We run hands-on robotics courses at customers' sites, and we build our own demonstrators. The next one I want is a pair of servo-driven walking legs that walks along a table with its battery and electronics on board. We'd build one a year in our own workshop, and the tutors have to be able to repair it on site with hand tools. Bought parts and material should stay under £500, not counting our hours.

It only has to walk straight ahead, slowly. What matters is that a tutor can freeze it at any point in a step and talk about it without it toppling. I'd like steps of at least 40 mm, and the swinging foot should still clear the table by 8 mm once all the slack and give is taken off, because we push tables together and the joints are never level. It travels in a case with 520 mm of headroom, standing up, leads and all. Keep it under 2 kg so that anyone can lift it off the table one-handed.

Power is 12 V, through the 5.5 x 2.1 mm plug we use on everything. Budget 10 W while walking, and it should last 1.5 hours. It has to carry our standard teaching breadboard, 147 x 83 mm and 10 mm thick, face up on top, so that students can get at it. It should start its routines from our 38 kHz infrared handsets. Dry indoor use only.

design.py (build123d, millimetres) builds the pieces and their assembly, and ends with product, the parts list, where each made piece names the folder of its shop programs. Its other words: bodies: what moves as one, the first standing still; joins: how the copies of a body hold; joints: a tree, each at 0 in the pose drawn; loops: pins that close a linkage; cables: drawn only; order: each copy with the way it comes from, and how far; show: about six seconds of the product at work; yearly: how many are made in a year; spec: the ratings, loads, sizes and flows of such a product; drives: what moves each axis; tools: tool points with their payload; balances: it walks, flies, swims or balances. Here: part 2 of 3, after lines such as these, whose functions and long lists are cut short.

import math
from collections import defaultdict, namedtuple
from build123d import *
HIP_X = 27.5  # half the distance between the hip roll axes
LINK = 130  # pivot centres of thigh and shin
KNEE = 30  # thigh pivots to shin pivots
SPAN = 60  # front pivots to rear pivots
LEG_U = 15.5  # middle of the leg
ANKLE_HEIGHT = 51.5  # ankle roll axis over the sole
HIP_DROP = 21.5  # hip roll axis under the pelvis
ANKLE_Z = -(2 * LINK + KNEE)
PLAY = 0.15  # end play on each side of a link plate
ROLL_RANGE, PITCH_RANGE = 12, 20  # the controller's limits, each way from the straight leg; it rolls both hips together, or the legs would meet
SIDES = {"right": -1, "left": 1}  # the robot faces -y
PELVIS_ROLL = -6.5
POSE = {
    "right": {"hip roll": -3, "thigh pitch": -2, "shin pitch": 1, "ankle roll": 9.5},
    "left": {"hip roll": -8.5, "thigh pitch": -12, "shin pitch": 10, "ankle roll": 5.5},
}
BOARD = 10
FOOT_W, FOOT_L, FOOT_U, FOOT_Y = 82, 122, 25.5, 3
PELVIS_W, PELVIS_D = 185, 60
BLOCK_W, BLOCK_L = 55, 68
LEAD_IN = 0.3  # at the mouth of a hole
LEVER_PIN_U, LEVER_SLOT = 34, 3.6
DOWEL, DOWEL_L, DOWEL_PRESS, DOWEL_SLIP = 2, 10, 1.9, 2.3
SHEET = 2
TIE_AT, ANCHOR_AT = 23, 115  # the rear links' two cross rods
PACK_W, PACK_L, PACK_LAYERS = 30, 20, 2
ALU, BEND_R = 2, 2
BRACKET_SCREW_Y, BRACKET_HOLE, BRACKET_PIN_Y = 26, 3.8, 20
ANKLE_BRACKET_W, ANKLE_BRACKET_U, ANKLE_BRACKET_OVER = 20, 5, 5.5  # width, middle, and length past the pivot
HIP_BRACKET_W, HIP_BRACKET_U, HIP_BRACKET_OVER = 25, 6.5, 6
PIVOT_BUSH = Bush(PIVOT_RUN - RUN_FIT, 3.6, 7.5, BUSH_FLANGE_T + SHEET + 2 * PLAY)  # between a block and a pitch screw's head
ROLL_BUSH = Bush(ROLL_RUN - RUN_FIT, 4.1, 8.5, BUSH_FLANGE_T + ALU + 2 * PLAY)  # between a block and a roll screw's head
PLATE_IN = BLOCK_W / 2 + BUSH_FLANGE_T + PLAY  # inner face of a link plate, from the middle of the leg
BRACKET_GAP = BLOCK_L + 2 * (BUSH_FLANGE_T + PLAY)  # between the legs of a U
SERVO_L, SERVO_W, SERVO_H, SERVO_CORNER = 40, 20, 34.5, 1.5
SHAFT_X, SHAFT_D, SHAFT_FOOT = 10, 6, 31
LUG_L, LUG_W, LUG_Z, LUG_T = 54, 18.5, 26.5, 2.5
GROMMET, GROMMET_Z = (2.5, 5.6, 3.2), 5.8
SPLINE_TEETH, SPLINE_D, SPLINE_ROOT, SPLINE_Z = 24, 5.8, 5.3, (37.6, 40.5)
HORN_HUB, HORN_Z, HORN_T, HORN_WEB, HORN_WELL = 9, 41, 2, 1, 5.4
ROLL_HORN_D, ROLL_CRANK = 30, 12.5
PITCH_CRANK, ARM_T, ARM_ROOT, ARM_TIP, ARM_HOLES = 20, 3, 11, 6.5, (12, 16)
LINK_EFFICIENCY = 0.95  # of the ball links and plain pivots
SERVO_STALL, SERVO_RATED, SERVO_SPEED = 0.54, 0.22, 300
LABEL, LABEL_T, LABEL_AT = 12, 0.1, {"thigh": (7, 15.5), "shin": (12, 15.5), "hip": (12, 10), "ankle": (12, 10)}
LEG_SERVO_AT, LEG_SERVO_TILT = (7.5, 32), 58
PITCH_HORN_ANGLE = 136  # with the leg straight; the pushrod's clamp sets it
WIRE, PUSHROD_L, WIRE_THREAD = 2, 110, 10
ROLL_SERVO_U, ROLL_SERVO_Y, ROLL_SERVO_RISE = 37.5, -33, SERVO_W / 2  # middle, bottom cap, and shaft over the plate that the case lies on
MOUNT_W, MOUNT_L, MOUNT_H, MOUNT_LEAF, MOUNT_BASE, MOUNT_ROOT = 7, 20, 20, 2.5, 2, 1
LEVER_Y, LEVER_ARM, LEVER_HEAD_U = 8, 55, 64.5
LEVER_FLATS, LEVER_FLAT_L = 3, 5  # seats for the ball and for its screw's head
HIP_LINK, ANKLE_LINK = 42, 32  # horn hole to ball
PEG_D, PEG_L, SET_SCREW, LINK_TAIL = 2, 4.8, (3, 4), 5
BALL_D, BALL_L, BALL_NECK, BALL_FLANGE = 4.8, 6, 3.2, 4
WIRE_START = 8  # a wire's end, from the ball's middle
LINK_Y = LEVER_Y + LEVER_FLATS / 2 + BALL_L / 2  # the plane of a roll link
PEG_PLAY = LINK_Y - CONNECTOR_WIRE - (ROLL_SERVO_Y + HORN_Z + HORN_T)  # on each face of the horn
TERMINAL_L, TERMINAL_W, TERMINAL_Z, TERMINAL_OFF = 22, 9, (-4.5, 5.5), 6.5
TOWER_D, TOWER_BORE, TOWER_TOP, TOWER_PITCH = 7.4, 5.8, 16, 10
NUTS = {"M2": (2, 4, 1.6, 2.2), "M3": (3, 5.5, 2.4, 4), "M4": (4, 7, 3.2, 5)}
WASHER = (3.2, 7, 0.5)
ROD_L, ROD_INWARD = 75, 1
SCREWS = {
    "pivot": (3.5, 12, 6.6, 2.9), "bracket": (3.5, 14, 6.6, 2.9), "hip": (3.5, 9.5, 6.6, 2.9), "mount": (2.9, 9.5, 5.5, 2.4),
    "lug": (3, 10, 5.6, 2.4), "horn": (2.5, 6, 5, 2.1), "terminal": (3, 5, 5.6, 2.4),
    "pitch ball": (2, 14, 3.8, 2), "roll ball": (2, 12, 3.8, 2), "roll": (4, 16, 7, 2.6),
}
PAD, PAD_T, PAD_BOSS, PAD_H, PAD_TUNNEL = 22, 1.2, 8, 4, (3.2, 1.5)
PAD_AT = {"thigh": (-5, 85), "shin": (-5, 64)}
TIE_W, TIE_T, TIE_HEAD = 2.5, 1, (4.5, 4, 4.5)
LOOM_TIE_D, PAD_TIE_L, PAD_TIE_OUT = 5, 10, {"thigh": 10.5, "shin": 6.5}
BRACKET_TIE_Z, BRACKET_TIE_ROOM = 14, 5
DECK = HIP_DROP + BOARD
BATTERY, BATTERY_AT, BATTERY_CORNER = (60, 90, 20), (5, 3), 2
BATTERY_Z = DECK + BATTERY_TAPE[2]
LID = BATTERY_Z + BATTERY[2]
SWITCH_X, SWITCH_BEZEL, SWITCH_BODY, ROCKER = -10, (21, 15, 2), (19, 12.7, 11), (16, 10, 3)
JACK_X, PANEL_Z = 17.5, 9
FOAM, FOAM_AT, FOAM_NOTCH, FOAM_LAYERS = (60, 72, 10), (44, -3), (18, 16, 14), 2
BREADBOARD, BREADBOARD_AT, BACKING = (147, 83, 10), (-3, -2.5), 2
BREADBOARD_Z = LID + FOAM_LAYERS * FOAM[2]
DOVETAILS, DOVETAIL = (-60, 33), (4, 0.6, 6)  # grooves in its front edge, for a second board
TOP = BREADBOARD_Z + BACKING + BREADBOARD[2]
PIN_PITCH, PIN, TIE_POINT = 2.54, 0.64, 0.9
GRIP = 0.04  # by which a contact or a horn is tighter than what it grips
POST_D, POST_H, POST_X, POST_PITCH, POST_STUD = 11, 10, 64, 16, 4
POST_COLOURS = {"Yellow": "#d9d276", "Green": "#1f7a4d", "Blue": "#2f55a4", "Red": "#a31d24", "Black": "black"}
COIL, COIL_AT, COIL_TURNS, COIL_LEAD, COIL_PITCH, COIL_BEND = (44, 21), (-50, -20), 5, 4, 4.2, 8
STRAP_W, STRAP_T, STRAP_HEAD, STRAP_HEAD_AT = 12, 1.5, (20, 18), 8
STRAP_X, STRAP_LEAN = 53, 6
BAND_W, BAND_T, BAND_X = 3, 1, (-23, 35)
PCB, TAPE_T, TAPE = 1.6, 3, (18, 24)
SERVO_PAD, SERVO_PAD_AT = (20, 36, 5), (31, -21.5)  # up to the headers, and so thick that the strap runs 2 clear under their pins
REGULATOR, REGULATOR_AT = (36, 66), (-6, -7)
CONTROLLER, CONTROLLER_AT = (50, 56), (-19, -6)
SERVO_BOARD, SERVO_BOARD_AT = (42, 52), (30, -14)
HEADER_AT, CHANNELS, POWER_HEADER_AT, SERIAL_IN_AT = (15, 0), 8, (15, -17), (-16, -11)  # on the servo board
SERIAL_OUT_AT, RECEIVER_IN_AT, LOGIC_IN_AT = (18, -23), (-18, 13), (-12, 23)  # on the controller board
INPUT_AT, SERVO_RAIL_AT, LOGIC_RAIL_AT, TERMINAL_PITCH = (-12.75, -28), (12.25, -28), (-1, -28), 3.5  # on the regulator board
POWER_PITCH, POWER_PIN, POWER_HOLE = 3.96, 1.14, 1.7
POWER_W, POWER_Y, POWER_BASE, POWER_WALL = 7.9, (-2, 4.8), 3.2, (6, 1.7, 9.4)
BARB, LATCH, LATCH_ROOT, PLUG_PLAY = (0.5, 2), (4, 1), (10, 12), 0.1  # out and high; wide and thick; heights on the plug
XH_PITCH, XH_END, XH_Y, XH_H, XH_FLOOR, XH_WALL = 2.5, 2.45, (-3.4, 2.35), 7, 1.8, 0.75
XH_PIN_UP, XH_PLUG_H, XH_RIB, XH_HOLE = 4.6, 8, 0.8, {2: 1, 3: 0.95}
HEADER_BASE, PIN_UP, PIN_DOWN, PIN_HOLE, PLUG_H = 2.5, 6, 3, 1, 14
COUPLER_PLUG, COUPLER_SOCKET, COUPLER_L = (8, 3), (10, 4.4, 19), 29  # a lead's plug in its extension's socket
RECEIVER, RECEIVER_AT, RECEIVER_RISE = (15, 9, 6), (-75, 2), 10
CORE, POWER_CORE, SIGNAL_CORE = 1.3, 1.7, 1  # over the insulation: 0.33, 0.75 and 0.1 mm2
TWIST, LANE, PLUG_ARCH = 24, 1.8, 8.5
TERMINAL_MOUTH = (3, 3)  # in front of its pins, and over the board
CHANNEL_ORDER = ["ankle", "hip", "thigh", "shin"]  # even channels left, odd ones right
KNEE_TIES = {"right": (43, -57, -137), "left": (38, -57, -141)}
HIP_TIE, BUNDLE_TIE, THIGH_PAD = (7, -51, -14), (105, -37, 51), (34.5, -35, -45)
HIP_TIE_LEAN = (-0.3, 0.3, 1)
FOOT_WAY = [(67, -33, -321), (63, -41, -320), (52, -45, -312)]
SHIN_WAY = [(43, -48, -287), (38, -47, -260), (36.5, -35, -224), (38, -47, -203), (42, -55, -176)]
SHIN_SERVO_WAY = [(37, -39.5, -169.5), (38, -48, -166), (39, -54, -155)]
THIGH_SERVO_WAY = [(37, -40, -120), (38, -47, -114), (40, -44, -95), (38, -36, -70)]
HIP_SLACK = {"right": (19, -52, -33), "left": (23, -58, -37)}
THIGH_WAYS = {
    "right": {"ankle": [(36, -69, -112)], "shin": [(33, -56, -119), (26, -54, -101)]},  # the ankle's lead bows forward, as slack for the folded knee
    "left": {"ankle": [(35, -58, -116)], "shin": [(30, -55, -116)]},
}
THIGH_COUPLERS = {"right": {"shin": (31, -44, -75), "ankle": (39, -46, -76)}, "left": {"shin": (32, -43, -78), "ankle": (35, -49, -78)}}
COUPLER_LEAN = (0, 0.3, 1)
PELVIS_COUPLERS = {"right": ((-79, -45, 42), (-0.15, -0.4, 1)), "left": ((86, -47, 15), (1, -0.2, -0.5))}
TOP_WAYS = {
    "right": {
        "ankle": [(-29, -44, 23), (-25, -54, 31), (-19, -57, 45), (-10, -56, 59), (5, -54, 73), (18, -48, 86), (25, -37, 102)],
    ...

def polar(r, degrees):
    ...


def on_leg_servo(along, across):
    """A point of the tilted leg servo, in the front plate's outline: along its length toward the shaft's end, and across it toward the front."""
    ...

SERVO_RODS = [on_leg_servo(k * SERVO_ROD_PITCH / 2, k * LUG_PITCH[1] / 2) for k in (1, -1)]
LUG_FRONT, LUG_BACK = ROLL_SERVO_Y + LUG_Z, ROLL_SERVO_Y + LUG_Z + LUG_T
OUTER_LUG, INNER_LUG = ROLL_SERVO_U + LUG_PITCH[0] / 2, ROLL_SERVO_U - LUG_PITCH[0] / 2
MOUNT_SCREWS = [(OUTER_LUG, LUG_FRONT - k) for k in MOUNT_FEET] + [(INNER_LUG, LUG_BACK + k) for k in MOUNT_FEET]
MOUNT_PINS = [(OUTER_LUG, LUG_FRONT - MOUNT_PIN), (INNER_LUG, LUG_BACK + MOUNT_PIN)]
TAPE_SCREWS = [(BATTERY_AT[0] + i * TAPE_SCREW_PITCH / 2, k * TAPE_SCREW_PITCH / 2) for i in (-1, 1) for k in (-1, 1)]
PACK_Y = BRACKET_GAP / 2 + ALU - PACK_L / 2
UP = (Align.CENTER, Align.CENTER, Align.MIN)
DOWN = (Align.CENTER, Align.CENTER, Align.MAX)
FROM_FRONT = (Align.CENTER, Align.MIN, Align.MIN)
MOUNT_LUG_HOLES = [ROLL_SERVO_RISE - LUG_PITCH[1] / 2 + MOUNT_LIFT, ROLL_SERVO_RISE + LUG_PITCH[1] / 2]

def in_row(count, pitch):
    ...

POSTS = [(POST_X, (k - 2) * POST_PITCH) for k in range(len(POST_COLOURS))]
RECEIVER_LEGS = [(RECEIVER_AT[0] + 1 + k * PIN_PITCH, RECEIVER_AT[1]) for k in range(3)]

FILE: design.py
def make_breadboard():
    """Tie points on the 2.54 grid, in two fields with a channel between, and a rail along each side."""
    first = RECEIVER_LEGS[0][0] - BREADBOARD_AT[0], RECEIVER_LEGS[0][1] - BREADBOARD_AT[1]
    rows = [*range(0, 5), *range(-7, -2), 12, 13, -14, -15]
    with BuildPart() as board:
        with BuildSketch():
            RectangleRounded(*BREADBOARD[:2], 1)
        extrude(amount=BREADBOARD[2])
        with Locations((-BREADBOARD[0] / 2 + 62, first[1] - 1.5 * PIN_PITCH, BREADBOARD[2])):
            Box(120, PIN_PITCH, 2, align=DOWN, mode=Mode.SUBTRACT)
        with Locations(*[(x, y, BREADBOARD[2]) for x, y in POSTS]):
            Hole(POST_STUD / 2, 6)
        with Locations(*[(x, -BREADBOARD[1] / 2) for x in DOVETAILS]):
            Box(*DOVETAIL, align=(Align.CENTER, Align.MIN, Align.MIN), mode=Mode.SUBTRACT)
    spots = [(first[0] + i * PIN_PITCH, first[1] + k * PIN_PITCH) for i in range(47) for k in rows if abs(k) < 12 or i % 6 < 5]
    return board.part.cut(Compound([Solid.make_box(TIE_POINT, TIE_POINT, 6, Plane((x - TIE_POINT / 2, y - TIE_POINT / 2, BREADBOARD[2] - 5))) for x, y in spots]))


def make_backing():
    with BuildPart() as backing:
        Box(BREADBOARD[0] - 2, BREADBOARD[1] - 2, BACKING, align=UP)
    return backing.part


def make_binding_post():
    with BuildPart() as post:
        Cylinder(POST_D / 2, POST_H, align=UP)
        chamfer(post.edges().sort_by(Axis.Z)[-1], 0.8)
        with PolarLocations(POST_D / 2 + 0.2, 10), Locations((0, 0, 2)):
            Cylinder(0.8, POST_H, align=UP, mode=Mode.SUBTRACT)
        Cylinder(POST_STUD / 2, 6, align=DOWN)
        with Locations((0, 0, POST_H)):
            Hole(2, POST_H - 2)  # takes a 4 mm banana plug
    return post.part


def make_receiver():
    """An infrared receiver in a blue sleeve, on three legs that stand in the breadboard."""
    with BuildPart() as receiver:
        with Locations((0, 0, RECEIVER_RISE)):
            Box(*RECEIVER, align=UP)
        fillet(receiver.edges(), 2)
        with Locations(*[(x - RECEIVER_AT[0], y - RECEIVER_AT[1], -4) for x, y in RECEIVER_LEGS]):
            Box(TIE_POINT + GRIP, TIE_POINT + GRIP, RECEIVER_RISE + 4 + RECEIVER[2] / 2, align=UP)
    return receiver.part


COIL_ENDS = [(way * (COIL[0] / 2 - COIL_BEND - COIL_LEAD), turns * COIL_PITCH, COIL[1] - COIL_LEAD / 2) for way, turns in ((-1, 0), (1, COIL_TURNS))]


def make_lead_coil():
    """The spare length of the right thigh's extension, which props the breadboard's free end."""
    x, low, high = (COIL[0] - COIL_LEAD) / 2, COIL_LEAD / 2, COIL[1] - COIL_LEAD / 2
    corners = [(way * x, (k + share) * COIL_PITCH, z) for k in range(COIL_TURNS) for way, share, z in ((1, 0, high), (1, 0.5, low), (-1, 0.5, low), (-1, 1, high))]
    with BuildPart() as coil:
        with BuildLine():
            FilletPolyline(COIL_ENDS[0], *corners, COIL_ENDS[1], radius=COIL_BEND)
        with BuildSketch(Plane(COIL_ENDS[0], z_dir=(1, 0, 0))):
            Circle(COIL_LEAD / 2)
        sweep()
    return coil.part


def make_pin_header(rows):
    with BuildPart() as header:
        Box(3 * PIN_PITCH, rows * PIN_PITCH, HEADER_BASE, align=UP)
        with GridLocations(PIN_PITCH, PIN_PITCH, 3, rows):
            Box(PIN, PIN, HEADER_BASE, align=UP, mode=Mode.SUBTRACT)
    return header.part


def make_pin(side, base, up=PIN_UP):
    with BuildPart() as pin:
        with Locations((0, 0, base + up)):
            Box(side, side, up + base + PIN_DOWN, align=DOWN)
        chamfer(pin.edges().group_by(Axis.Z)[-1], side / 4)
    return pin.part


def make_servo_plug():
    """Three sockets at 2.54."""
    with BuildPart() as plug:
        Box(3 * PIN_PITCH, PIN_PITCH - 0.1, PLUG_H, align=UP)
        chamfer(plug.edges().filter_by(Axis.Z).group_by(Axis.Y)[0], 0.5)  # its key
        with GridLocations(PIN_PITCH, 0, 3, 1):
            Box(PIN - GRIP, PIN - GRIP, PLUG_H, align=UP, mode=Mode.SUBTRACT)
        with Locations((0, 0, PIN_UP)), GridLocations(PIN_PITCH, 0, 3, 1):
            Box(CORE + 0.4, CORE + 0.4, PLUG_H, align=UP, mode=Mode.SUBTRACT)
    return plug.part


def make_power_header():
    """Its wall stands toward -y."""
    face, top = POWER_Y[0] - POWER_WALL[1], POWER_WALL[2]
    with BuildPart() as header:
        with Locations((0, POWER_Y[0])):
            Box(POWER_W, POWER_Y[1] - POWER_Y[0], POWER_BASE, align=FROM_FRONT)
        with BuildSketch(Plane.YZ):
            Polygon((POWER_Y[0], 0), (POWER_Y[0], top), (face, top), (face - BARB[0], top - BARB[1]), (face, top - BARB[1]), (face, 0), align=None)
        extrude(amount=POWER_WALL[0] / 2, both=True)
        with GridLocations(POWER_PITCH, 0, 2, 1):
            Box(POWER_PIN, POWER_PIN, POWER_BASE, align=UP, mode=Mode.SUBTRACT)
    return header.part


def make_rail_plug():
    """A thumb on the latch's tail lifts its hook off the barb."""
    front, tip = POWER_Y[0] + PLUG_PLAY, POWER_Y[0] - POWER_WALL[1] - PLUG_PLAY
    arm, hook = tip - BARB[0], POWER_WALL[2] - BARB[1] - POWER_BASE - PLUG_PLAY
    with BuildPart() as plug:
        with Locations((0, front)):
            Box(POWER_W, POWER_Y[1] - front, PLUG_H, align=FROM_FRONT)
        with BuildSketch(Plane.YZ):
            Polygon((arm - LATCH[1], hook - BARB[1]), (arm, hook - BARB[1]), (tip, hook), (arm, hook), (arm, LATCH_ROOT[0]), (front, LATCH_ROOT[0]),
                    (front, LATCH_ROOT[1]), (arm, LATCH_ROOT[1]), (arm, PLUG_H), (arm - LATCH[1], PLUG_H), align=None)
        extrude(amount=LATCH[0] / 2, both=True)
        with GridLocations(POWER_PITCH, 0, 2, 1):
            Box(POWER_PIN - GRIP, POWER_PIN - GRIP, PLUG_H, align=UP, mode=Mode.SUBTRACT)
        with Locations((0, 0, PIN_UP)), GridLocations(POWER_PITCH, 0, 2, 1):
            Box(POWER_CORE + 0.8, POWER_CORE + 0.8, PLUG_H, align=UP, mode=Mode.SUBTRACT)
    return plug.part


def make_xh_header(ways):
    span = (ways - 1) * XH_PITCH
    with BuildPart() as header:
        with Locations((0, XH_Y[0])):
            Box(span + 2 * XH_END, XH_Y[1] - XH_Y[0], XH_H, align=FROM_FRONT)
        with Locations((0, XH_Y[0] + XH_WALL, XH_FLOOR)):
            Box(span + 2 * (XH_END - XH_WALL), XH_Y[1] - XH_Y[0] - 2 * XH_WALL, XH_H, align=FROM_FRONT, mode=Mode.SUBTRACT)
        with Locations((0, 0, XH_FLOOR)), GridLocations(span, 0, 2, 1):
            Box(XH_RIB + 2 * PLUG_PLAY, XH_Y[1], XH_H, align=FROM_FRONT, mode=Mode.SUBTRACT)
        with GridLocations(XH_PITCH, 0, ways, 1):
            Box(PIN, PIN, XH_FLOOR, align=UP, mode=Mode.SUBTRACT)
    return header.part


def make_xh_plug(ways):
    span, inset = (ways - 1) * XH_PITCH, XH_WALL + PLUG_PLAY
    with BuildPart() as plug:
        with Locations((0, XH_Y[0] + inset)):
            Box(span + 2 * (XH_END - inset), XH_Y[1] - XH_Y[0] - 2 * inset, XH_PLUG_H, align=FROM_FRONT)
        chamfer(plug.edges().group_by(Axis.Z)[0], LEAD_IN)
        with Locations((0, 0, 1)), GridLocations(span, 0, 2, 1):
            Box(XH_RIB, XH_Y[1], XH_PLUG_H - 1, align=FROM_FRONT)
        with GridLocations(XH_PITCH, 0, ways, 1):
            Box(PIN - GRIP, PIN - GRIP, XH_PLUG_H, align=UP, mode=Mode.SUBTRACT)
        with Locations((0, 0, XH_PIN_UP)), GridLocations(XH_PITCH, 0, ways, 1):
            Box(SIGNAL_CORE + 0.6, SIGNAL_CORE + 0.6, XH_PLUG_H, align=UP, mode=Mode.SUBTRACT)
    return plug.part


def make_lead_coupler():
    """Along z, about its middle."""
    with BuildPart() as coupler:
        Box(*COUPLER_PLUG, COUPLER_L)
        with Locations((0, 0, COUPLER_L / 2)):
            Box(*COUPLER_SOCKET, align=DOWN)
        chamfer(coupler.edges().filter_by(Axis.Z), 0.4)
    return coupler.part


def ribbon(points, thick, wide):
    """A band along those (y, z) points, about x = 0; it lies to the right of the way that they run."""
    with BuildPart() as band:
        with BuildSketch(Plane.YZ):
            Polygon(*points, *reversed(beside(points, thick)), align=None)
        extrude(amount=wide / 2, both=True)
    return band.part


def beside(points, by):
    """The line that runs beside those points, to their right; sharp outer corners are bevelled by three points."""
    points, out = [Vector(p) for p in points], []
    for k, p in enumerate(points):
        ways = [(b - a).normalized() for a, b in zip(points[max(k - 1, 0):k + 1], points[max(k - 1, 0) + 1:k + 2])]
        rights = [Vector(w.Y, -w.X) for w in ways]
        middle = (rights[0] + rights[-1]).normalized()
        if ways[0].cross(ways[-1]).Z > 0.5:
            out += [p + r * by for r in (rights[0], middle, rights[-1])]
        else:
            out.append(p + middle * (by / middle.dot(rights[0])))
    return [(p.X, p.Y) for p in out]


# The way that a strap takes round the stack, as (y, z): forward over the top, down the front, back under the pelvis, up the rear.
STACK_FRONT, STACK_BACK = BREADBOARD_AT[1] - BREADBOARD[1] / 2, BREADBOARD_AT[1] + BREADBOARD[1] / 2
UNDER_TOP = BREADBOARD_Z + BACKING
STRAP_KNEE = (ROLL_SERVO_Y - 5.5, DECK - 2)  # it rides over the leads in front of the hip servo
OVER_TOP = [(STACK_BACK, TOP), (STACK_FRONT, TOP), (STACK_FRONT, UNDER_TOP)]
UNDER_PELVIS = [STRAP_KNEE, (-PELVIS_D / 2, HIP_DROP), (PELVIS_D / 2, HIP_DROP)]
STRAP_RISE = Vector(0, *OVER_TOP[-1]) - Vector(0, *STRAP_KNEE)
STRAP_FACE = Plane((0, *STRAP_KNEE), x_dir=(1, 0, 0), z_dir=Vector(1, 0, 0).cross(STRAP_RISE))  # y runs up the front, z out of it


def strap_front(up, layer=0):
    p = STRAP_FACE.from_local_coords((0, up, layer * STRAP_T))
    return p.Y, p.Z


def strap_rear(share):
    return PELVIS_D / 2 + share * (STACK_BACK - PELVIS_D / 2), HIP_DROP + share * (UNDER_TOP - HIP_DROP)


def strap(way, head_layer=None, tail=None, lean=0):
    """A hook-and-loop strap along that way, with a slotted head and a round-ended tail (from, to, layer, passes the slot from layer) on the front."""
    with BuildPart() as band:
        add(ribbon(way, STRAP_T, 4 * STRAP_W))
        with Locations(Pos(0, 0, DECK + STRAP_HEAD_AT) * Rot(0, -lean, 0)):
            Box(STRAP_W, 2 * BREADBOARD[1], 2 * TOP, mode=Mode.INTERSECT)
        if head_layer is not None:
            with BuildSketch(STRAP_FACE.offset(head_layer * STRAP_T)), Locations(Pos(0, STRAP_HEAD_AT + 2) * Rot(0, 0, lean)):
                RectangleRounded(*STRAP_HEAD, 4)
                with Locations((0, STRAP_HEAD[1] / 2 + 4)):
                    Circle(STRAP_W / 2, mode=Mode.SUBTRACT)
            extrude(amount=STRAP_T)
            with BuildSketch(STRAP_FACE.offset(head_layer * STRAP_T)), Locations(Pos(0, STRAP_HEAD_AT + 2) * Rot(0, 0, lean)):
                Rectangle(STRAP_W + 1, STRAP_T + 1)
            extrude(amount=STRAP_T, mode=Mode.SUBTRACT)
        if tail:
            start, end, layer, under = tail
            with Locations(STRAP_FACE.location * Pos(0, STRAP_HEAD_AT + 2) * Rot(0, 0, lean)):
                with Locations((0, (start + end) / 2 - math.copysign(STRAP_W / 4, end - start), layer * STRAP_T)):
                    Box(STRAP_W, abs(end - start) - STRAP_W / 2, STRAP_T, align=UP)
                with Locations((0, end - math.copysign(STRAP_W / 2, end - start), layer * STRAP_T)):
                    Cylinder(STRAP_W / 2, STRAP_T, align=UP)
                if under is not None:
                    with Locations((0, start, under * STRAP_T)):
                        Box(STRAP_W, STRAP_T, (layer - under + 1) * STRAP_T, align=UP)
    return band.part


def make_yellow_strap():
    return strap([strap_front(3, 1), strap_front(-1, 1), *UNDER_PELVIS[1:], strap_rear(0.9)], head_layer=1)


def make_inner_blue_strap():
    return strap([(STACK_BACK - 10, TOP), *OVER_TOP[1:], strap_front(STRAP_HEAD_AT + 2)], tail=(0, -20, 2, 0))


def make_red_strap():
    over = beside([strap_rear(0.3), strap_rear(1), *OVER_TOP, strap_front(STRAP_HEAD_AT + 32)], STRAP_T)
    return strap(over, tail=(31, 19, 1, None))


def make_green_strap():
    return strap([strap_front(STRAP_HEAD_AT + 2), *UNDER_PELVIS, strap_rear(0.8)], tail=(0, 27, 2, 0), lean=STRAP_LEAN)


def make_outer_blue_strap():
    rear = beside([strap_rear(0.3), strap_rear(0.8)], STRAP_T)
    return strap([*rear, strap_rear(1), *OVER_TOP, strap_front(STRAP_HEAD_AT + 20), strap_front(STRAP_HEAD_AT + 13, 1), strap_front(STRAP_HEAD_AT + 7, 1)], head_layer=1, lean=STRAP_LEAN)


def rubber_band(size, at, top):
    """Round the breadboard and over the board of that size on it."""
    inside = [(STACK_BACK, UNDER_TOP), (STACK_BACK, TOP), (at[1] + size[1] / 2, top), (at[1] - size[1] / 2, top), (STACK_FRONT, TOP), (STACK_FRONT, UNDER_TOP),
              (STACK_FRONT + 1, BREADBOARD_Z), (STACK_BACK - 1, BREADBOARD_Z)]
    with BuildPart() as band:
        with BuildSketch(Plane.YZ):
            hole = Polygon(*inside, align=None)
            offset(amount=BAND_T)
            add(hole, mode=Mode.SUBTRACT)
        extrude(amount=BAND_W / 2, both=True)
    return band.part


def make_controller_band():
    return rubber_band(CONTROLLER, CONTROLLER_AT, CONTROLLER_TOP)


def make_servo_board_band():
    return rubber_band(SERVO_BOARD, SERVO_BOARD_AT, SERVO_BOARD_TOP)


# ======== Where each copy stands. Places are given with the legs straight, and each body's pose carries them along.
X, Y, Z = Vector(1, 0, 0), Vector(0, 1, 0), Vector(0, 0, 1)
poses, places, bodies = {}, defaultdict(list), defaultdict(list)
joints, loops, drives, joins, tools = [], [], [], [], []


def turn(at, axis, degrees):
    return Pos(at) * Location((0, 0, 0), tuple(axis), degrees) * Pos(-at)


def carried(pose, point):
    return (pose * Pos(point)).position


def turned(pose, way):
    return carried(pose, way) - pose.position


def angle(a, b, axis):
    return math.degrees(math.atan2(a.cross(b).dot(axis), a.dot(b)))


def crank_pin(shaft, crank, far, rod, axis, hand):
    """Where a crank about shaft meets a rod from far, on that hand of the line between them."""
    reach = far - shaft
    opening = math.degrees(math.acos((crank**2 + reach.length**2 - rod**2) / (2 * crank * reach.length)))
    return shaft + reach.normalized().rotate(Axis((0, 0, 0), axis), math.copysign(opening, hand)) * crank


def put(piece, body, at, z=Z, x=None):
    """Adds a copy with its own z and x along those ways, and gives its name."""
    x = x or (X if abs(z.dot(X)) < 0.5 else Y)
    places[piece].append(poses[body] * Plane(at, x_dir=x, z_dir=z).location)
    bodies[body].append(f"{piece}-{len(places[piece])}")
    return bodies[body][-1]


def step(body, way, travel, *copies):
    return {"put": list(copies), "from": list(turned(poses[body], way)), "travel": travel}


def moves(body, path, *copies):
    return {"put": list(copies), "path": [list(turned(poses[body], way)) for way in path]}


def hinge(name, on, moved, at, axis, degrees=0, **more):
    poses[moved] = poses[on] * turn(at, axis, degrees)
    joints.append({"name": name, "type": "hinge", "on": on, "moves": moved, "at": list(carried(poses[on], at)), "axis": list(turned(poses[on], axis)), **more})


def close_loop(first, second, at, axis):
    loops.append({"between": [first, second], "at": list(carried(poses[second], at)), "axis": list(turned(poses[second], axis))})


def driven_hinge(side, axis_name, on, moved, at, axis, each_way):
    degrees = POSE[side][axis_name]
    hinge(f"{side} {axis_name}", on, moved, at, axis, degrees, range=[-each_way - degrees, each_way - degrees])


def linkage(name, base, far, shaft, pin, eye, axis):
    """A servo's horn on base, and its rod from pin to eye on far."""
    moved = carried(poses[base].inverse() * poses[far], eye)
    now = crank_pin(shaft, (pin - shaft).length, moved, (eye - pin).length, axis, angle(eye - shaft, pin - shaft, axis))
    swing = angle(pin - shaft, now - shaft, axis)
    hinge(f"{name} servo", base, f"{name} horn", shaft, axis, swing)
    hinge(f"{name} rod end", f"{name} horn", f"{name} rod", pin, axis, angle(eye - pin, moved - now, axis) - swing)
    close_loop(f"{name} rod", far, eye, axis)
    return f"{name} horn", f"{name} rod"


def drive(name, case, output, ratio):
    """Rated with the leg straight. Toward the ends of a range the linkage gives more torque and less speed."""
    drives.append({"joint": name, "by": [case, output], "rated": round(SERVO_RATED * ratio * LINK_EFFICIENCY, 2), "peak": round(SERVO_STALL * ratio * LINK_EFFICIENCY, 2),
                   "speed": round(SERVO_SPEED / ratio)})


def leg_point(side, u, y, z):
    return Vector(SIDES[side] * (HIP_X + u), y, z)


def link_point(side, part, u, back, along):
    """A point of a thigh's or shin's front link, from its knee pivot."""
    way = 1 if part == "thigh" else -1
    return leg_point(side, u, back - SPAN / 2, ANKLE_Z / 2 + way * (KNEE / 2 + along))


def cross_rod(side, body, size, at, washers=False):
    """A threaded rod through both plates of a link at that point of the leg's middle, with a locknut outside each plate."""
    out = X * SIDES[side]
    rod = put(f"{size} rod", body, at + out * (ROD_L / 2 - ROD_INWARD), out)
    face = PLATE_IN + SHEET + (PLAY + WASHER[2] if washers else 0)
    return rod, {k: put(f"{size} locknut", body, at + out * k * face, out * k) for k in (1, -1)}


def inner_nuts(side, body, size, at, x=None):
    out = X * SIDES[side]
    return {k: put(f"{size} nut", body, at + out * k * PLATE_IN, out * -k, x) for k in (1, -1)}


def locating_pins(body, plate, way, ends):
    """Dowels that stand out of that plate along way, up to those points. Gives the step that presses them in."""
    pins = [put("Dowel", body, end - way * DOWEL_L, way) for end in ends]
    joins.extend([pin, plate, "press"] for pin in pins)
    return step(body, way, 12, *pins)


def servo_label(body, case, at, face, shaft_way):
    """Gives the step that sticks it on."""
    label = put("Servo label", body, at, face, shaft_way)
    joins.append([label, case, "glue"])
    return step(body, face, 10, label)


def pitch_drive(side, part, front, rear):
    """The servo on its two rods, its horn, the pushrod and the anchor. Gives the steps that build it, and the locknuts that go on after the plates."""
    name, out, away = f"{side} {part}", X * SIDES[side], Z * (1 if part == "thigh" else -1)
    point = lambda u, at: link_point(side, part, u, *at)
    way = lambda degrees: Y * polar(1, degrees)[0] + away * polar(1, degrees)[1]
    bottom = LEG_U + PLATE_IN
    face = bottom - HORN_Z - ARM_T
    plane = face - NUTS["M2"][2] - BALL_L / 2
    shaft = point(plane, on_leg_servo(SHAFT_X, 0))
    pin, eye = shaft + way(PITCH_HORN_ANGLE) * PITCH_CRANK, point(plane, (SPAN, ANCHOR_AT))
    horn_body, rod_body = linkage(name, front, rear, shaft, pin, eye, X)

    case = put("Servo case", front, point(bottom, LEG_SERVO_AT), -out, -way(LEG_SERVO_TILT))
    seat = shaft + out * (bottom - plane)
    output = put("Servo output", horn_body, seat, -out, way(PITCH_HORN_ANGLE - 45))
    arm = put("Arm horn", horn_body, seat, -out, way(PITCH_HORN_ANGLE - 45))
    joins.append([arm, output, "press"])
    drive(f"{name} pitch", case, output, SPAN * abs((eye - pin).normalized().Z) / PITCH_CRANK)
    along_case, over_cap = LABEL_AT[part]
    label_at = point(bottom - over_cap, on_leg_servo(along_case, SERVO_W / 2))
    steps = [step(front, -out, 50, case, output), servo_label(front, case, label_at, way(LEG_SERVO_TILT + 90), -out), step(front, -out, 10, arm),
             step(front, -out, 12, put("Horn screw", horn_body, seat - out * (SPLINE_Z[1] + HORN_WEB), -out))]

    last = {1: [], -1: []}
    for at, end in zip(SERVO_RODS, (-1, 1)):
        across = way(LEG_SERVO_TILT + 90)
        under, over = (put("M4 nut", front, point(bottom - z, at), out * k, across) for z, k in ((LUG_Z, 1), (LUG_Z + LUG_T, -1)))
        rod, locks = cross_rod(side, front, "M4", point(LEG_U, at))
        nuts = inner_nuts(side, front, "M4", point(LEG_U, at), across)
        steps += [step(front, way(LEG_SERVO_TILT) * end, 12, under), step(front, -out, 80, rod), step(front, -out, 40, over),
                  step(front, out, 15, nuts[1]), step(front, -out, 15, nuts[-1])]
        for k in last:
            last[k].append(locks[k])

    axis = X * away.Z
    along = (eye - pin).normalized().rotate(Axis((0, 0, 0), axis), -math.degrees(math.asin(TERMINAL_OFF / (eye - pin).length)))
    aside = along.rotate(Axis((0, 0, 0), axis), -90)
    ball, socket = put("Link ball", horn_body, pin, out), put("Link socket", rod_body, pin, out, along)
    wire = put("Pushrod", rod_body, pin + along * WIRE_START, along, out)
    housing, insert = (put(piece, rod_body, eye, out, aside.cross(out)) for piece in ("Anchor housing", "Anchor insert"))
    grips = [put("Terminal screw", rod_body, eye + aside * TERMINAL_OFF + along * k * TOWER_PITCH / 2 + out * (WIRE / 2 + SCREWS["terminal"][1]), out) for k in (-1, 1)]
    rod, locks = cross_rod(side, rear, "M3", point(LEG_U, (SPAN, ANCHOR_AT)))
    nuts = inner_nuts(side, rear, "M3", point(LEG_U, (SPAN, ANCHOR_AT)))
    keeper = put("M3 locknut", rear, eye + out * (TERMINAL_Z[1] + PLAY), out)
    screw = put("Pitch ball screw", horn_body, pin - out * BALL_L / 2, -out)
    steps += [
        {"group": f"{name} pushrod", "steps": [
            step(rod_body, -out, 10, socket, ball), step(rod_body, along, 15, wire), step(rod_body, along, 30, housing, insert), step(rod_body, out, 20, *grips),
            step(front, -out, 20, screw), step(front, out, 10, put("M2 nut", horn_body, pin + out * BALL_L / 2, out))]},
        step(front, -out, 30, f"@{name} pushrod"),
        moves(front, [out * 3.6, turned(poses[front].inverse() * poses[horn_body], way(PITCH_HORN_ANGLE)) * 20], put("M2 locknut", horn_body, pin + out * (face + ARM_T - plane), out)),
        step(rear, out, 80, rod), step(rear, out, 60, keeper), step(rear, out, 15, nuts[1]), step(rear, -out, 15, nuts[-1]),
    ]
    for k in last:
        last[k].append(locks[k])
    return {"group": f"{name} drive", "steps": steps}, last

def roll_drive(side, part, base, plate, block, axis_z, deck):
    """The servo on its mounts on that plate, whose top is at deck, its link, and the roll screws in the block. Gives the steps for the plate, and those that join the link to the lever."""
    name, out = f"{side} {part}", X * SIDES[side]
    point = lambda u, y, z: leg_point(side, u, y, z)
    middle, plane = deck + ROLL_SERVO_RISE, ROLL_SERVO_Y + HORN_Z + HORN_T / 2
    shaft, eye = point(ROLL_SERVO_U + SHAFT_X, plane, middle), point(LEVER_ARM, plane, axis_z)
    pin = crank_pin(shaft, ROLL_CRANK, eye, HIP_LINK if part == "hip" else ANKLE_LINK, Y, angle(eye - shaft, out, Y))
    horn_body, rod_body = linkage(name, base, block, shaft, pin, eye, Y)

    seat, crank, along = point(ROLL_SERVO_U + SHAFT_X, ROLL_SERVO_Y, middle), (pin - shaft).normalized(), (eye - pin).normalized()
    case = put("Servo case", base, point(ROLL_SERVO_U, ROLL_SERVO_Y, middle), Y, out)
    output, wheel = put("Servo output", horn_body, seat, Y, crank), put("Wheel horn", horn_body, seat, Y, crank)
    joins.append([wheel, output, "press"])
    drive(f"{name} roll", case, output, LEVER_ARM / ROLL_CRANK)
    behind, shoulder = Y * (LINK_Y - plane), pin + Y * (HORN_T / 2 + PEG_PLAY)
    socket, ball = put("Link socket", rod_body, eye + behind, Y, -along), put("Link ball", block, eye + behind, Y)
    servo = [step(base, Y, 50, case, output)]
    if name != "right hip":
        servo.append(servo_label(base, case, point(ROLL_SERVO_U + LABEL_AT[part][0], ROLL_SERVO_Y + LABEL_AT[part][1], deck + SERVO_W), Z, Y))
    servo += [
        {"group": f"{name} link", "steps": [
            step(base, Y, 20, wheel), step(base, Y, 10, put("Link connector", rod_body, shoulder, Y, along)),
            step(base, -Y, 10, put("M2 locknut", rod_body, pin - Y * (HORN_T / 2 + PEG_PLAY), -Y)),
            step(rod_body, along, 15, put(f"{part.title()} link wire", rod_body, eye + behind - along * WIRE_START, -along, Y)),
            step(base, Y, 10, put("Link set screw", rod_body, pin + behind + Y * (WIRE / 2 + SET_SCREW[1]), Y)), step(rod_body, along, 15, socket, ball)]},
        step(base, Y, 15, f"@{name} link"), step(base, Y, 12, put("Horn screw", horn_body, seat + Y * (SPLINE_Z[1] + HORN_WEB), Y)),
    ]
    # The mounts go on their dowels first, and the lugs are bolted to them on the plate, where the lugs' wide holes take up what the parts stray
    mounts, bolts = [], []
    for u, face, way, holes in ((OUTER_LUG, LUG_FRONT, -Y, MOUNT_LUG_HOLES[part != "hip":]), (INNER_LUG, LUG_BACK, Y, MOUNT_LUG_HOLES[1:])):
        mounts.append(put("Servo mount", base, point(u, face, deck), way.cross(Z), way))
        aside = out * math.copysign(12, u - ROLL_SERVO_U)
        washer_y = LUG_BACK if way.Y < 0 else LUG_FRONT - WASHER[2]
        head_y = LUG_FRONT - MOUNT_LEAF if way.Y < 0 else washer_y
        nut_y, tip_y = head_y + MOUNT_LEAF + LUG_T + WASHER[2], head_y + SCREWS["lug"][1] + PLAY
        for z in holes:
            screw = moves(base, [-Y * (SCREWS["lug"][1] + 1), aside], put("Lug screw", base, point(u, head_y, deck + z), -Y))
            washer = moves(base, [-way * (tip_y - LUG_BACK), aside], put("M3 washer", base, point(u, washer_y, deck + z), Y))
            bolts += [*([screw, washer] if way.Y < 0 else [washer, screw]), moves(base, [Y * (tip_y - nut_y), aside], put("M3 locknut", base, point(u, nut_y, deck + z), Y, Z))]
    screws = [put("Mount screw", base, point(u, y, deck + MOUNT_BASE)) for u, y in MOUNT_SCREWS]
    on_plate = [locating_pins(base, plate, Z, [point(u, y, deck + MOUNT_BASE) for u, y in MOUNT_PINS]), step(base, Z, 15, *mounts),
                {"group": f"{name} roll servo", "steps": servo}, step(base, Z, 70, f"@{name} roll servo"), *bolts, step(base, Z, 35, *screws)]
    pivots = [step(block, Y * k, 25, put("Roll screw", block, point(0, k * (BLOCK_L / 2 + ROLL_BUSH.length), axis_z), Y * k, Z if k > 0 else X)) for k in (-1, 1)]
    hung = [*pivots, step(block, -Y, 20, put("Roll ball screw", block, point(LEVER_ARM, LEVER_Y - LEVER_FLATS / 2, axis_z), -Y)),
            step(block, Y, 8, put("M2 locknut", block, eye + behind + Y * BALL_L / 2, Y))]
    return on_plate, hung


def roll_bushes(side, block, axis_z):
    """They go into the bracket's legs from inside, and the block then slides in between their flanges."""
    return [step(block, Y * -k, 10, put("Roll bush", block, leg_point(side, 0, k * BLOCK_L / 2, axis_z), Y * k)) for k in (-1, 1)]


def leg(side):
    """Lays out one leg. Gives the steps for its hip servo and bracket, and those that build the leg and hang it."""
    out, point = X * SIDES[side], lambda u, y, z: leg_point(side, u, y, z)
    hip, thigh, thigh_rear, knee, shin, shin_rear, ankle, foot = (
        f"{side} {n}" for n in ("hip block", "thigh", "thigh rear link", "knee", "shin", "shin rear link", "ankle block", "foot"))
    pitch = {part: POSE[side][f"{part} pitch"] for part in ("thigh", "shin")}
    pivot = lambda k, z: point(LEG_U, k * SPAN / 2, z)
    driven_hinge(side, "hip roll", "pelvis", hip, point(0, 0, 0), Y, ROLL_RANGE)
    for part, upper, front, rear, lower, z in (("thigh", hip, thigh, thigh_rear, knee, 0), ("shin", knee, shin, shin_rear, ankle, -LINK - KNEE)):
        driven_hinge(side, f"{part} pitch", upper, front, pivot(-1, z), X, PITCH_RANGE)
        hinge(f"{side} {part} rear pivot", upper, rear, pivot(1, z), X, pitch[part])
        hinge(f"{side} {part} lower pivot", front, lower, pivot(-1, z - LINK), X, -pitch[part])
        close_loop(rear, lower, pivot(1, z - LINK), X)
    driven_hinge(side, "ankle roll", ankle, foot, point(0, 0, ANKLE_Z), Y, ROLL_RANGE)

    # The knee: two plates nutted on four rods. The locknut at each end of a rod is drawn tight on a sleeve, which sets the link plate's end play
    centres = [pivot(k, z) for k in (-1, 1) for z in (-LINK, -LINK - KNEE)]
    rods, locks = zip(*(cross_rod(side, knee, "M3", c, washers=True) for c in centres))
    seat = PLATE_IN - PLAY - WASHER[2] - NUTS["M3"][3]
    row = lambda piece, k, off, way=1: [put(piece, knee, c + out * k * off, out * k * way) for c in centres]
    cheek = {k: put("Knee plate", knee, point(LEG_U + k * seat, 0, ANKLE_Z / 2), out * -k, Y) for k in (1, -1)}
    steps = [step(knee, out, 10, cheek[1]), step(knee, -out, 80, *rods), step(knee, -out, 70, *row("M3 nut", 1, seat - ALU, -1)), step(knee, out, 20, *row("M3 locknut", 1, seat)),
             step(knee, -out, 30, *row("M3 nut", -1, seat - ALU, -1)), step(knee, -out, 25, cheek[-1]), step(knee, -out, 20, *row("M3 locknut", -1, seat)),
             *[step(knee, out * k, 20, *row(piece, k, off)) for k in (1, -1) for piece, off in (("M3 washer", seat + NUTS["M3"][3]), ("Knee sleeve", PLATE_IN - PLAY))]]

    # Thigh and shin: outer plates, drives, tie rods, blocks, inner plates
    plates, screws, bushed, nuts, inside = defaultdict(list), defaultdict(list), defaultdict(list), {k: [n[k] for n in locks] for k in (1, -1)}, []
    for part, front, rear, block, z in (("thigh", thigh, thigh_rear, hip, 0), ("shin", shin, shin_rear, ankle, ANKLE_Z)):
        away = Z * (1 if part == "thigh" else -1)
        for k in (1, -1):
            u = LEG_U + k * (PLATE_IN + SHEET / 2)
            plates[k] += [put("Front link", front, link_point(side, part, u, 0, 0), Y.cross(away), Y), put(f"Rear {part} link", rear, link_point(side, part, u, SPAN, 0), Y.cross(away), Y)]
            for i, plate in zip((-1, 1), plates[k][-2:]):
                bush = put("Pivot bush", block, pivot(i, z) + out * k * BLOCK_W / 2, out * k)
                screws[k].append(put("Pivot screw", block, pivot(i, z) + out * k * (BLOCK_W / 2 + PIVOT_BUSH.length), out * k))
                bushed[k] += [{"group": f"bushed {plate}", "steps": [step(block, out * k, 10, plate), step(block, out * -k, 10, bush)]}, step(knee, out * k, 20, f"@bushed {plate}")]
        pad = put("Tie pad", front, link_point(side, part, LEG_U + PLATE_IN, *PAD_AT[part]), -out, Y)
        joins.append([pad, plates[1][-2], "glue"])
        ties.append((put(f"{part.title()} tie", front, link_point(side, part, LEG_U + PLATE_IN - PAD_T - TIE_T - 0.2 - PAD_TIE_OUT[part] / 2, *PAD_AT[part]), Z, -out if part == "thigh" else -Y), pad, "tie"))
        group, last = pitch_drive(side, part, front, rear)
        tie_at = link_point(side, part, LEG_U, SPAN, TIE_AT)
        (tie_rod, tie_locks), tie_nuts = cross_rod(side, rear, "M3", tie_at), inner_nuts(side, rear, "M3", tie_at)
        solid = put("Pivot block", block, point(0, 0, z), Z * SIDES[side], out)
        bolt, pin = put("Lever bolt", block, point(LEVER_HEAD_U, LEVER_Y, z), out, Z), put("Spring pin", block, point(LEVER_PIN_U, LEVER_Y, z), Z, out)
        joins.append([pin, bolt, "press"])
        inside += [step(front, -out, 70, pad), group, moves(front, [-out * 9, away * 120 - Y * 40, -out * 60], f"@{side} {part} drive"),
                   {"group": f"{side} {part} tie", "steps": [step(rear, out, 80, tie_rod), *[step(rear, out * k, 15, tie_nuts[k]) for k in (1, -1)]]},
                   step(rear, -out, 80, f"@{side} {part} tie"),
                   {"group": f"{side} {part} block", "steps": [step(block, away, 30, solid), step(block, out, 40, bolt), step(block, away, 15, pin)]},
                   step(block, away, 30, f"@{side} {part} block"), step(block, out, 15, *screws[1][-2:])]
        for k in nuts:
            nuts[k] += [*last[k], tie_locks[k]]
    washers = {k: row("M3 washer", k, PLATE_IN + SHEET + PLAY) for k in (1, -1)}
    steps += [*bushed[1], step(knee, out, 15, *washers[1]), step(knee, out, 15, *nuts[1][:4]), *inside, step(knee, out, 15, *nuts[1][4:]),
              *bushed[-1], step(knee, -out, 15, *washers[-1]), step(knee, -out, 15, *nuts[-1]), step(knee, -out, 15, *screws[-1])]

    # The foot
    deck = ANKLE_Z - ANKLE_HEIGHT + BOARD
    sole = put(f"{side.title()} foot", foot, point(0, 0, deck - BOARD))
    on_foot, ankle_hung = roll_drive(side, "ankle", foot, sole, ankle, ANKLE_Z, deck)
    packs = [[put("Packing", foot, point(0, k * PACK_Y, deck + (n + 0.5) * SHEET), Z * k * SIDES[side], out) for k in (-1, 1)] for n in range(PACK_LAYERS)]
    strip = deck + PACK_LAYERS * SHEET
    steps += [{"group": foot, "steps": [
        step(foot, Z, 20, sole), locating_pins(foot, sole, Z, [point(ANKLE_BRACKET_U, k * BRACKET_PIN_Y, strip + ALU) for k in (-1, 1)]), *on_foot,
        *[step(foot, Z, 40, *layer) for layer in packs], step(foot, Z, 40, put("Ankle bracket", foot, point(0, 0, strip), Z, out)),
        step(foot, Z, 50, *[put("Bracket screw", foot, point(ANKLE_BRACKET_U, k * BRACKET_SCREW_Y, strip + ALU)) for k in (-1, 1)]), *roll_bushes(side, ankle, ANKLE_Z)]},
        step(ankle, -Z, 40, f"@{foot}"), *ankle_hung]
    tools.append({"on": sole, "at": list(carried(poses[foot], point(FOOT_U, FOOT_Y, deck - BOARD))), "payload_kg": 0})

    # The hip
    on_pelvis, hip_hung = roll_drive(side, "hip", "pelvis", "Pelvis-1", hip, 0, DECK)
    bracket = put("Hip bracket", "pelvis", point(0, 0, HIP_DROP), -Z, out)
    ties.append((put("Bracket tie", "pelvis", point(HIP_BRACKET_U, -BRACKET_GAP / 2 - (ALU + BRACKET_TIE_ROOM) / 2, BRACKET_TIE_Z), Z, out), bracket, "tie"))
    on_pelvis += [locating_pins("pelvis", "Pelvis-1", -Z, [point(HIP_BRACKET_U, k * BRACKET_PIN_Y, HIP_DROP - ALU) for k in (-1, 1)]), step("pelvis", -Z, 30, bracket),
                  step("pelvis", -Z, 35, *[put("Hip screw", "pelvis", point(HIP_BRACKET_U, k * BRACKET_SCREW_Y, HIP_DROP - ALU), -Z) for k in (-1, 1)]), *roll_bushes(side, hip, 0)]
    return on_pelvis, [{"group": f"{side} leg", "steps": steps}, step(hip, -Z, 50, f"@{side} leg"), *hip_hung]


def stack():
    """Battery, spacer, breadboard, boards and straps. Gives the steps."""
    on = lambda piece, x, y, z, *ways: put(piece, "pelvis", Vector(x, y, z), *ways)
    down = lambda *copies: step("pelvis", Z, 40, *copies)
    front = BATTERY_AT[1] - BATTERY[1] / 2
    tape, battery = on("Battery tape", BATTERY_AT[0], 0, DECK), on("Battery", *BATTERY_AT, BATTERY_Z)
    switch, plug = (on(piece, BATTERY_AT[0] + x, front, BATTERY_Z + PANEL_Z, -Y) for piece, x in (("Rocker switch", SWITCH_X), ("Power plug", JACK_X)))
    foam = [on("Foam spacer", *FOAM_AT, LID + n * FOAM[2]) for n in range(FOAM_LAYERS)]  # stuck together, and to the battery's lid
    coil, hip_servo = on("Lead coil", *COIL_AT, BREADBOARD_Z - COIL[1]), next(d["by"][0] for d in drives if d["joint"] == "right hip roll")
    backing, breadboard = on("Breadboard backing", *BREADBOARD_AT, BREADBOARD_Z), on("Breadboard", *BREADBOARD_AT, UNDER_TOP)
    posts = [on(f"{colour} post", BREADBOARD_AT[0] + x, BREADBOARD_AT[1] + y, TOP) for colour, (x, y) in zip(POST_COLOURS, POSTS)]
    receiver = on("Infrared receiver", *RECEIVER_AT, TOP)
    boards, pads = {}, {}  # each board sticks on a foam pad, which keeps its solder side clear
    for piece, at, top, pad, pad_at, z, under in (
        ("Regulator board", REGULATOR_AT, REGULATOR_TOP, "Board pad", REGULATOR_AT, LID, battery),
        ("Controller board", CONTROLLER_AT, CONTROLLER_TOP, "Board pad", CONTROLLER_AT, TOP, breadboard),
        ("Servo board", SERVO_BOARD_AT, SERVO_BOARD_TOP, "Servo board pad", SERVO_PAD_AT, TOP, breadboard),
    ):
        pads[piece], boards[piece] = on(pad, *pad_at, z), on(piece, *at, top - PCB)
        joins.extend([[pads[piece], under, "glue"], [boards[piece], pads[piece], "glue"]])
    soldered, plugs = {piece: [down(boards[piece])] for piece in ("Controller board", "Servo board")}, []

    def connector(board, top, piece, at, pin, ways, pitch, base, plug_piece, rows=None):
        header = [on(piece, *at, top)]
        for x, y in rows or [at]:
            pins = [on(pin, x + k, y, top) for k in in_row(ways, pitch)]
            header += pins
            plugs.append(on(plug_piece, x, y, top + base))
            joins.extend(join for p in pins for join in ([p, boards[board], "solder"], [plugs[-1], p, "press"]))
        soldered[board].append(down(*header))
        return plugs[-1], header[0]

    connector("Servo board", SERVO_BOARD_TOP, "Servo header", HEADER, "Header pin", 3, PIN_PITCH, HEADER_BASE, "Servo plug", [channel(k) for k in range(CHANNELS)])
    connector("Servo board", SERVO_BOARD_TOP, "Pin header", SERIAL_IN, "Header pin", 3, PIN_PITCH, HEADER_BASE, "Servo plug")
    joins.append([*connector("Servo board", SERVO_BOARD_TOP, "Power header", POWER_IN, "Power pin", 2, POWER_PITCH, POWER_BASE, "Rail plug"), "snap"])
    for kind, at, ways in (("Logic", LOGIC_IN, 2), ("Signal", SERIAL_OUT, 3), ("Signal", RECEIVER_IN, 3)):
        connector("Controller board", CONTROLLER_TOP, f"{kind} header", at, "Signal pin", ways, XH_PITCH, XH_FLOOR, f"{kind} plug")
    bands = [on(piece, x, 0, 0) for piece, x in zip(("Controller band", "Servo board band"), BAND_X)]
    yellow, blue, red = (on(f"{n} strap", -STRAP_X, 0, 0) for n in ("Yellow", "Inner blue", "Red"))
    green, other = (on(f"{n} strap", STRAP_X, 0, 0) for n in ("Green", "Outer blue"))
    joins.extend([[plug, battery, "press"], [receiver, breadboard, "press"],
                  [battery, tape, "glue"], [foam[0], battery, "glue"], [foam[1], foam[0], "glue"], [coil, hip_servo, "rests"], [backing, coil, "rests"], [backing, foam[1], "rests"],
                  *[[band, breadboard, "tie"] for band in bands], [yellow, "Pelvis-1", "tie"], [green, "Pelvis-1", "tie"], [blue, breadboard, "tie"], [other, breadboard, "tie"],
                  [blue, yellow, "tie"], [red, blue, "tie"], [red, yellow, "tie"], [green, other, "tie"]])
    # The regulator's three leads are screwed into its terminals on the bench, and part at their other ends, by plugs.
    return [
        down(tape), down(*[on("Tape screw", *at, BATTERY_Z) for at in TAPE_SCREWS]), down(battery, switch), down(pads["Regulator board"]), down(boards["Regulator board"]), *[down(layer) for layer in foam], down(coil),
        {"group": "breadboard", "steps": [
            down(backing, breadboard, *posts), down(receiver), down(pads["Controller board"], pads["Servo board"]),
            *[s for piece, steps in soldered.items() for s in ({"group": piece.lower(), "steps": steps}, down(f"@{piece.lower()}"))],
            *[{"put": [band], "in_place": "wound"} for band in bands]]},
        down("@breadboard"), *[{"put": [s], "in_place": "wound"} for s in (yellow, blue, red, green, other)], *[down(p) for p in plugs], step("pelvis", -Y, 20, plug),
    ]


HEADER, POWER_IN, SERIAL_IN = ((SERVO_BOARD_AT[0] + x, SERVO_BOARD_AT[1] + y) for x, y in (HEADER_AT, POWER_HEADER_AT, SERIAL_IN_AT))
SERIAL_OUT, RECEIVER_IN, LOGIC_IN = ((CONTROLLER_AT[0] + x, CONTROLLER_AT[1] + y) for x, y in (SERIAL_OUT_AT, RECEIVER_IN_AT, LOGIC_IN_AT))
REGULATOR_TOP, CONTROLLER_TOP, SERVO_BOARD_TOP = LID + TAPE_T + PCB, TOP + TAPE_T + PCB, TOP + SERVO_PAD[2] + PCB
PLUG_TOP = SERVO_BOARD_TOP + HEADER_BASE + PLUG_H


def channel(k):
    return HEADER[0], HEADER[1] + (k - (CHANNELS - 1) / 2) * PIN_PITCH


def standing():
    """The pelvis's place, with the right sole flat on the floor."""
    pose, hip, ankle = POSE["right"], leg_point("right", 0, 0, 0), leg_point("right", 0, 0, ANKLE_Z)
    fold = Vector(0, 0, LINK) - Vector(0, 0, LINK).rotate(Axis.X, pose["thigh pitch"]) + Vector(0, 0, LINK) - Vector(0, 0, LINK).rotate(Axis.X, pose["shin pitch"])
    tilted = Rot(0, PELVIS_ROLL, 0)
    return Pos(Vector(-HIP_X, 0, ANKLE_HEIGHT) - carried(tilted * turn(hip, Y, pose["hip roll"]), ankle + fold)) * tilted


poses["pelvis"], ties = standing(), []
order = [step("pelvis", Z, 20, put("Pelvis", "pelvis", Z * HIP_DROP))]
hips, legs = zip(*(leg(side) for side in SIDES))
order += [*hips[0], *hips[1], *legs[0], *legs[1], *stack()]


# ======== Leads. A station is (body, point); an end is a station, the way out of it, the way across its wires, their pitch, and how far they run on inside it.
def stations(body, *points):
    return [(body, carried(poses[body], Vector(p))) for p in points]


def on_leg(side, part, *points):
    return stations(f"{side} {part}", *[leg_point(side, *p) for p in points])


def on_top(*points):
    return stations("pelvis", *points)


def lead_end(body, at, out, across, pitch=PIN_PITCH, inside=0):
    return stations(body, at)[0], turned(poses[body], out), turned(poses[body], across), pitch, inside


def directions(points, first, last):
    chords = [b - a for a, b in zip(points, points[1:])]
    return [first, *[(a / a.dot(a) + b / b.dot(b)).normalized() for a, b in zip(chords, chords[1:])], last]


def lead(start, way, end, colours=("white", "red", "black"), d=CORE, twisted=False):
    """Wires side by side along that way. A twisted lead is wound wherever it runs on one body."""
    way, first, last = [start[0], *way, end[0]], start[1], -end[1]
    heading = directions([p for _, p in way], first, last)
    run, wound = way[:1], [0]
    for k, ((body, a), (other, b)) in enumerate(zip(way, way[1:])):
        length, winds = (b - a).length, body == other and 0 < k < len(way) - 2
        steps = math.ceil(length / (TWIST / 4)) if twisted and winds else 1
        for t in [(n + 1) / steps for n in range(steps)]:
            run.append((other, a + (b - a) * (t * t * (3 - 2 * t)) + (heading[k] * (1 - t) - heading[k + 1] * t) * (length * t * (1 - t))))
            wound.append(wound[-1] + length / steps * winds)
    heading, across = directions([p for _, p in run], first, last), [start[2]]
    for a, b in zip(heading, heading[1:]):
        across.append(across[-1] - (a + b) * (across[-1].dot(b) / (1 + a.dot(b))))
    twist = angle(across[-1], end[2], last) + twisted * 360 * round(wound[-1] / TWIST)
    across = [a.rotate(Axis((0, 0, 0), h), twist * w / (wound[-1] or 1)) for a, h, w in zip(across, heading, wound)]
    pitches = [start[3], *[d] * (len(run) - 2), end[3]]
    for k, colour in enumerate(colours):
        points = [p + a * (pitch * (k - (len(colours) - 1) / 2)) for (_, p), a, pitch in zip(run, across, pitches)]
        wire = list(zip([body for body, _ in run], points, directions(points, first, last)))
        if start[4]:
            wire.insert(0, (wire[0][0], points[0] - first * start[4], first))
        if end[4]:
            wire.append((wire[-1][0], points[-1] + last * end[4], last))
        cables.append({"d": d, "finish": f"{colour} rubber", "through": [[body, [round(v, 2) for v in p], [round(v, 3) for v in h]] for body, p, h in wire]})


def roll_grommet(side, body, deck, across):
    return lead_end(body, leg_point(side, ROLL_SERVO_U + SERVO_L / 2 + GROMMET[0], ROLL_SERVO_Y + GROMMET_Z, deck + ROLL_SERVO_RISE), X * SIDES[side], across, CORE)


def pitch_grommet(side, part):
    face, beyond = (link_point(side, part, LEG_U + PLATE_IN - GROMMET_Z, *on_leg_servo(SERVO_L / 2 + GROMMET[0] + k, 0)) for k in (0, 1))
    return lead_end(f"{side} {part}", face, beyond - face, X * -SIDES[side], CORE)


def square_to(axis, way):
    return axis.cross(way).cross(axis).normalized()


def coupler(body, at, along, across):
    """Places one. Gives the end that the servo's lead enters and the end that the extension leaves."""
    along = Vector(along).normalized()
    across = square_to(along, across)
    couplers.append(put("Lead coupler", body, Vector(at), along, across))
    return [lead_end(body, Vector(at) + along * (k * COUPLER_L / 2), along * k, across) for k in (-1, 1)]


def loom_tie(body, at, head, along=Z):
    ties.append((put("Loom tie", body, Vector(at), along, square_to(along, head)), None, None))


def plug_end(at, top=PLUG_TOP):
    return lead_end("pelvis", (*at, top), Z, X, inside=PLUG_H - PIN_UP)


def xh_end(at, across):
    return lead_end("pelvis", (*at, CONTROLLER_TOP + XH_FLOOR + XH_PLUG_H), Z, across, XH_PITCH, XH_PLUG_H - XH_PIN_UP)


def to_channel(side, axis_name, start, way, twisted=False):
    """The lead's last run: it arches into its plug from its own side, an ankle's from the middle."""
    x, y = channel(2 * CHANNEL_ORDER.index(axis_name) + (side == "right"))
    lead(start, way + on_top((x + (-1 if axis_name == "ankle" else SIDES[side]) * PLUG_ARCH, y, PLUG_TOP + PLUG_ARCH)), plug_end((x, y)), twisted=twisted)


def terminal(at, pin=0):
    return lead_end("pelvis", (REGULATOR_AT[0] + at[0] + pin * TERMINAL_PITCH / 2, REGULATOR_AT[1] + at[1] - TERMINAL_MOUTH[0], REGULATOR_TOP + TERMINAL_MOUTH[1]), -Y, X, TERMINAL_PITCH)


def servo_leads(side):
    """Up the front of one leg, through the ties, and over the stack to the servo board."""
    out, top = X * SIDES[side], {name: on_top(*points) for name, points in TOP_WAYS[side].items()}
    loom_tie(f"{side} knee", leg_point(side, *KNEE_TIES[side]), -X)
    loom_tie(f"{side} hip block", leg_point(side, *HIP_TIE), -Y, leg_point(side, *HIP_TIE_LEAN) - leg_point(side, 0, 0, 0))

    def knee(lane):
        return on_leg(side, "knee", Vector(KNEE_TIES[side]) + Y * lane * LANE)

    def hip(lane):
        return [*on_leg(side, "thigh", Vector(THIGH_PAD) + Y * lane * LANE, Vector(HIP_SLACK[side]) - Z * 2 * lane * LANE), *on_leg(side, "hip block", Vector(HIP_TIE) + Y * lane * LANE),
                *on_top(leg_point(side, HIP_BRACKET_U + (1.5 + 2.5 * lane) * LANE, -BRACKET_GAP / 2 - ALU - BRACKET_TIE_ROOM / 2, BRACKET_TIE_Z))]

    def thigh_coupler(name):
        return coupler(f"{side} thigh", leg_point(side, *THIGH_COUPLERS[side][name]), COUPLER_LEAN, -out if side == "left" else Y)

    socket, extension = thigh_coupler("ankle")
    way = on_leg(side, "foot", *FOOT_WAY) + on_leg(side, "shin", *SHIN_WAY) + knee(-1) + on_leg(side, "thigh", *THIGH_WAYS[side]["ankle"])
    lead(roll_grommet(side, f"{side} foot", ANKLE_Z - ANKLE_HEIGHT + BOARD, -Z), way, socket)
    to_channel(side, "ankle", extension, hip(-1) + top["ankle"])

    socket, extension = thigh_coupler("shin")
    lead(pitch_grommet(side, "shin"), on_leg(side, "shin", *SHIN_SERVO_WAY) + knee(1) + on_leg(side, "thigh", *THIGH_WAYS[side]["shin"]), socket)
    to_channel(side, "shin", extension, hip(0) + top["shin"], twisted=True)

    socket, extension = coupler("pelvis", *PELVIS_COUPLERS[side], Y)
    lead(pitch_grommet(side, "thigh"), on_leg(side, "thigh", *THIGH_SERVO_WAY) + hip(1) + top["thigh"], socket)
    way = top["thigh extension"]
    if "past the coil" in top:
        into, out_of = (lead_end("pelvis", Vector(*COIL_AT, BREADBOARD_Z - COIL[1]) + Vector(end), X * k, Y, CORE) for end, k in zip(COIL_ENDS, (-1, 1)))
        lead(extension, way, into, twisted=True)
        extension, way = out_of, top["past the coil"]
    to_channel(side, "thigh", extension, way, twisted=True)

    to_channel(side, "hip", roll_grommet(side, "pelvis", DECK, Z), top["hip"])
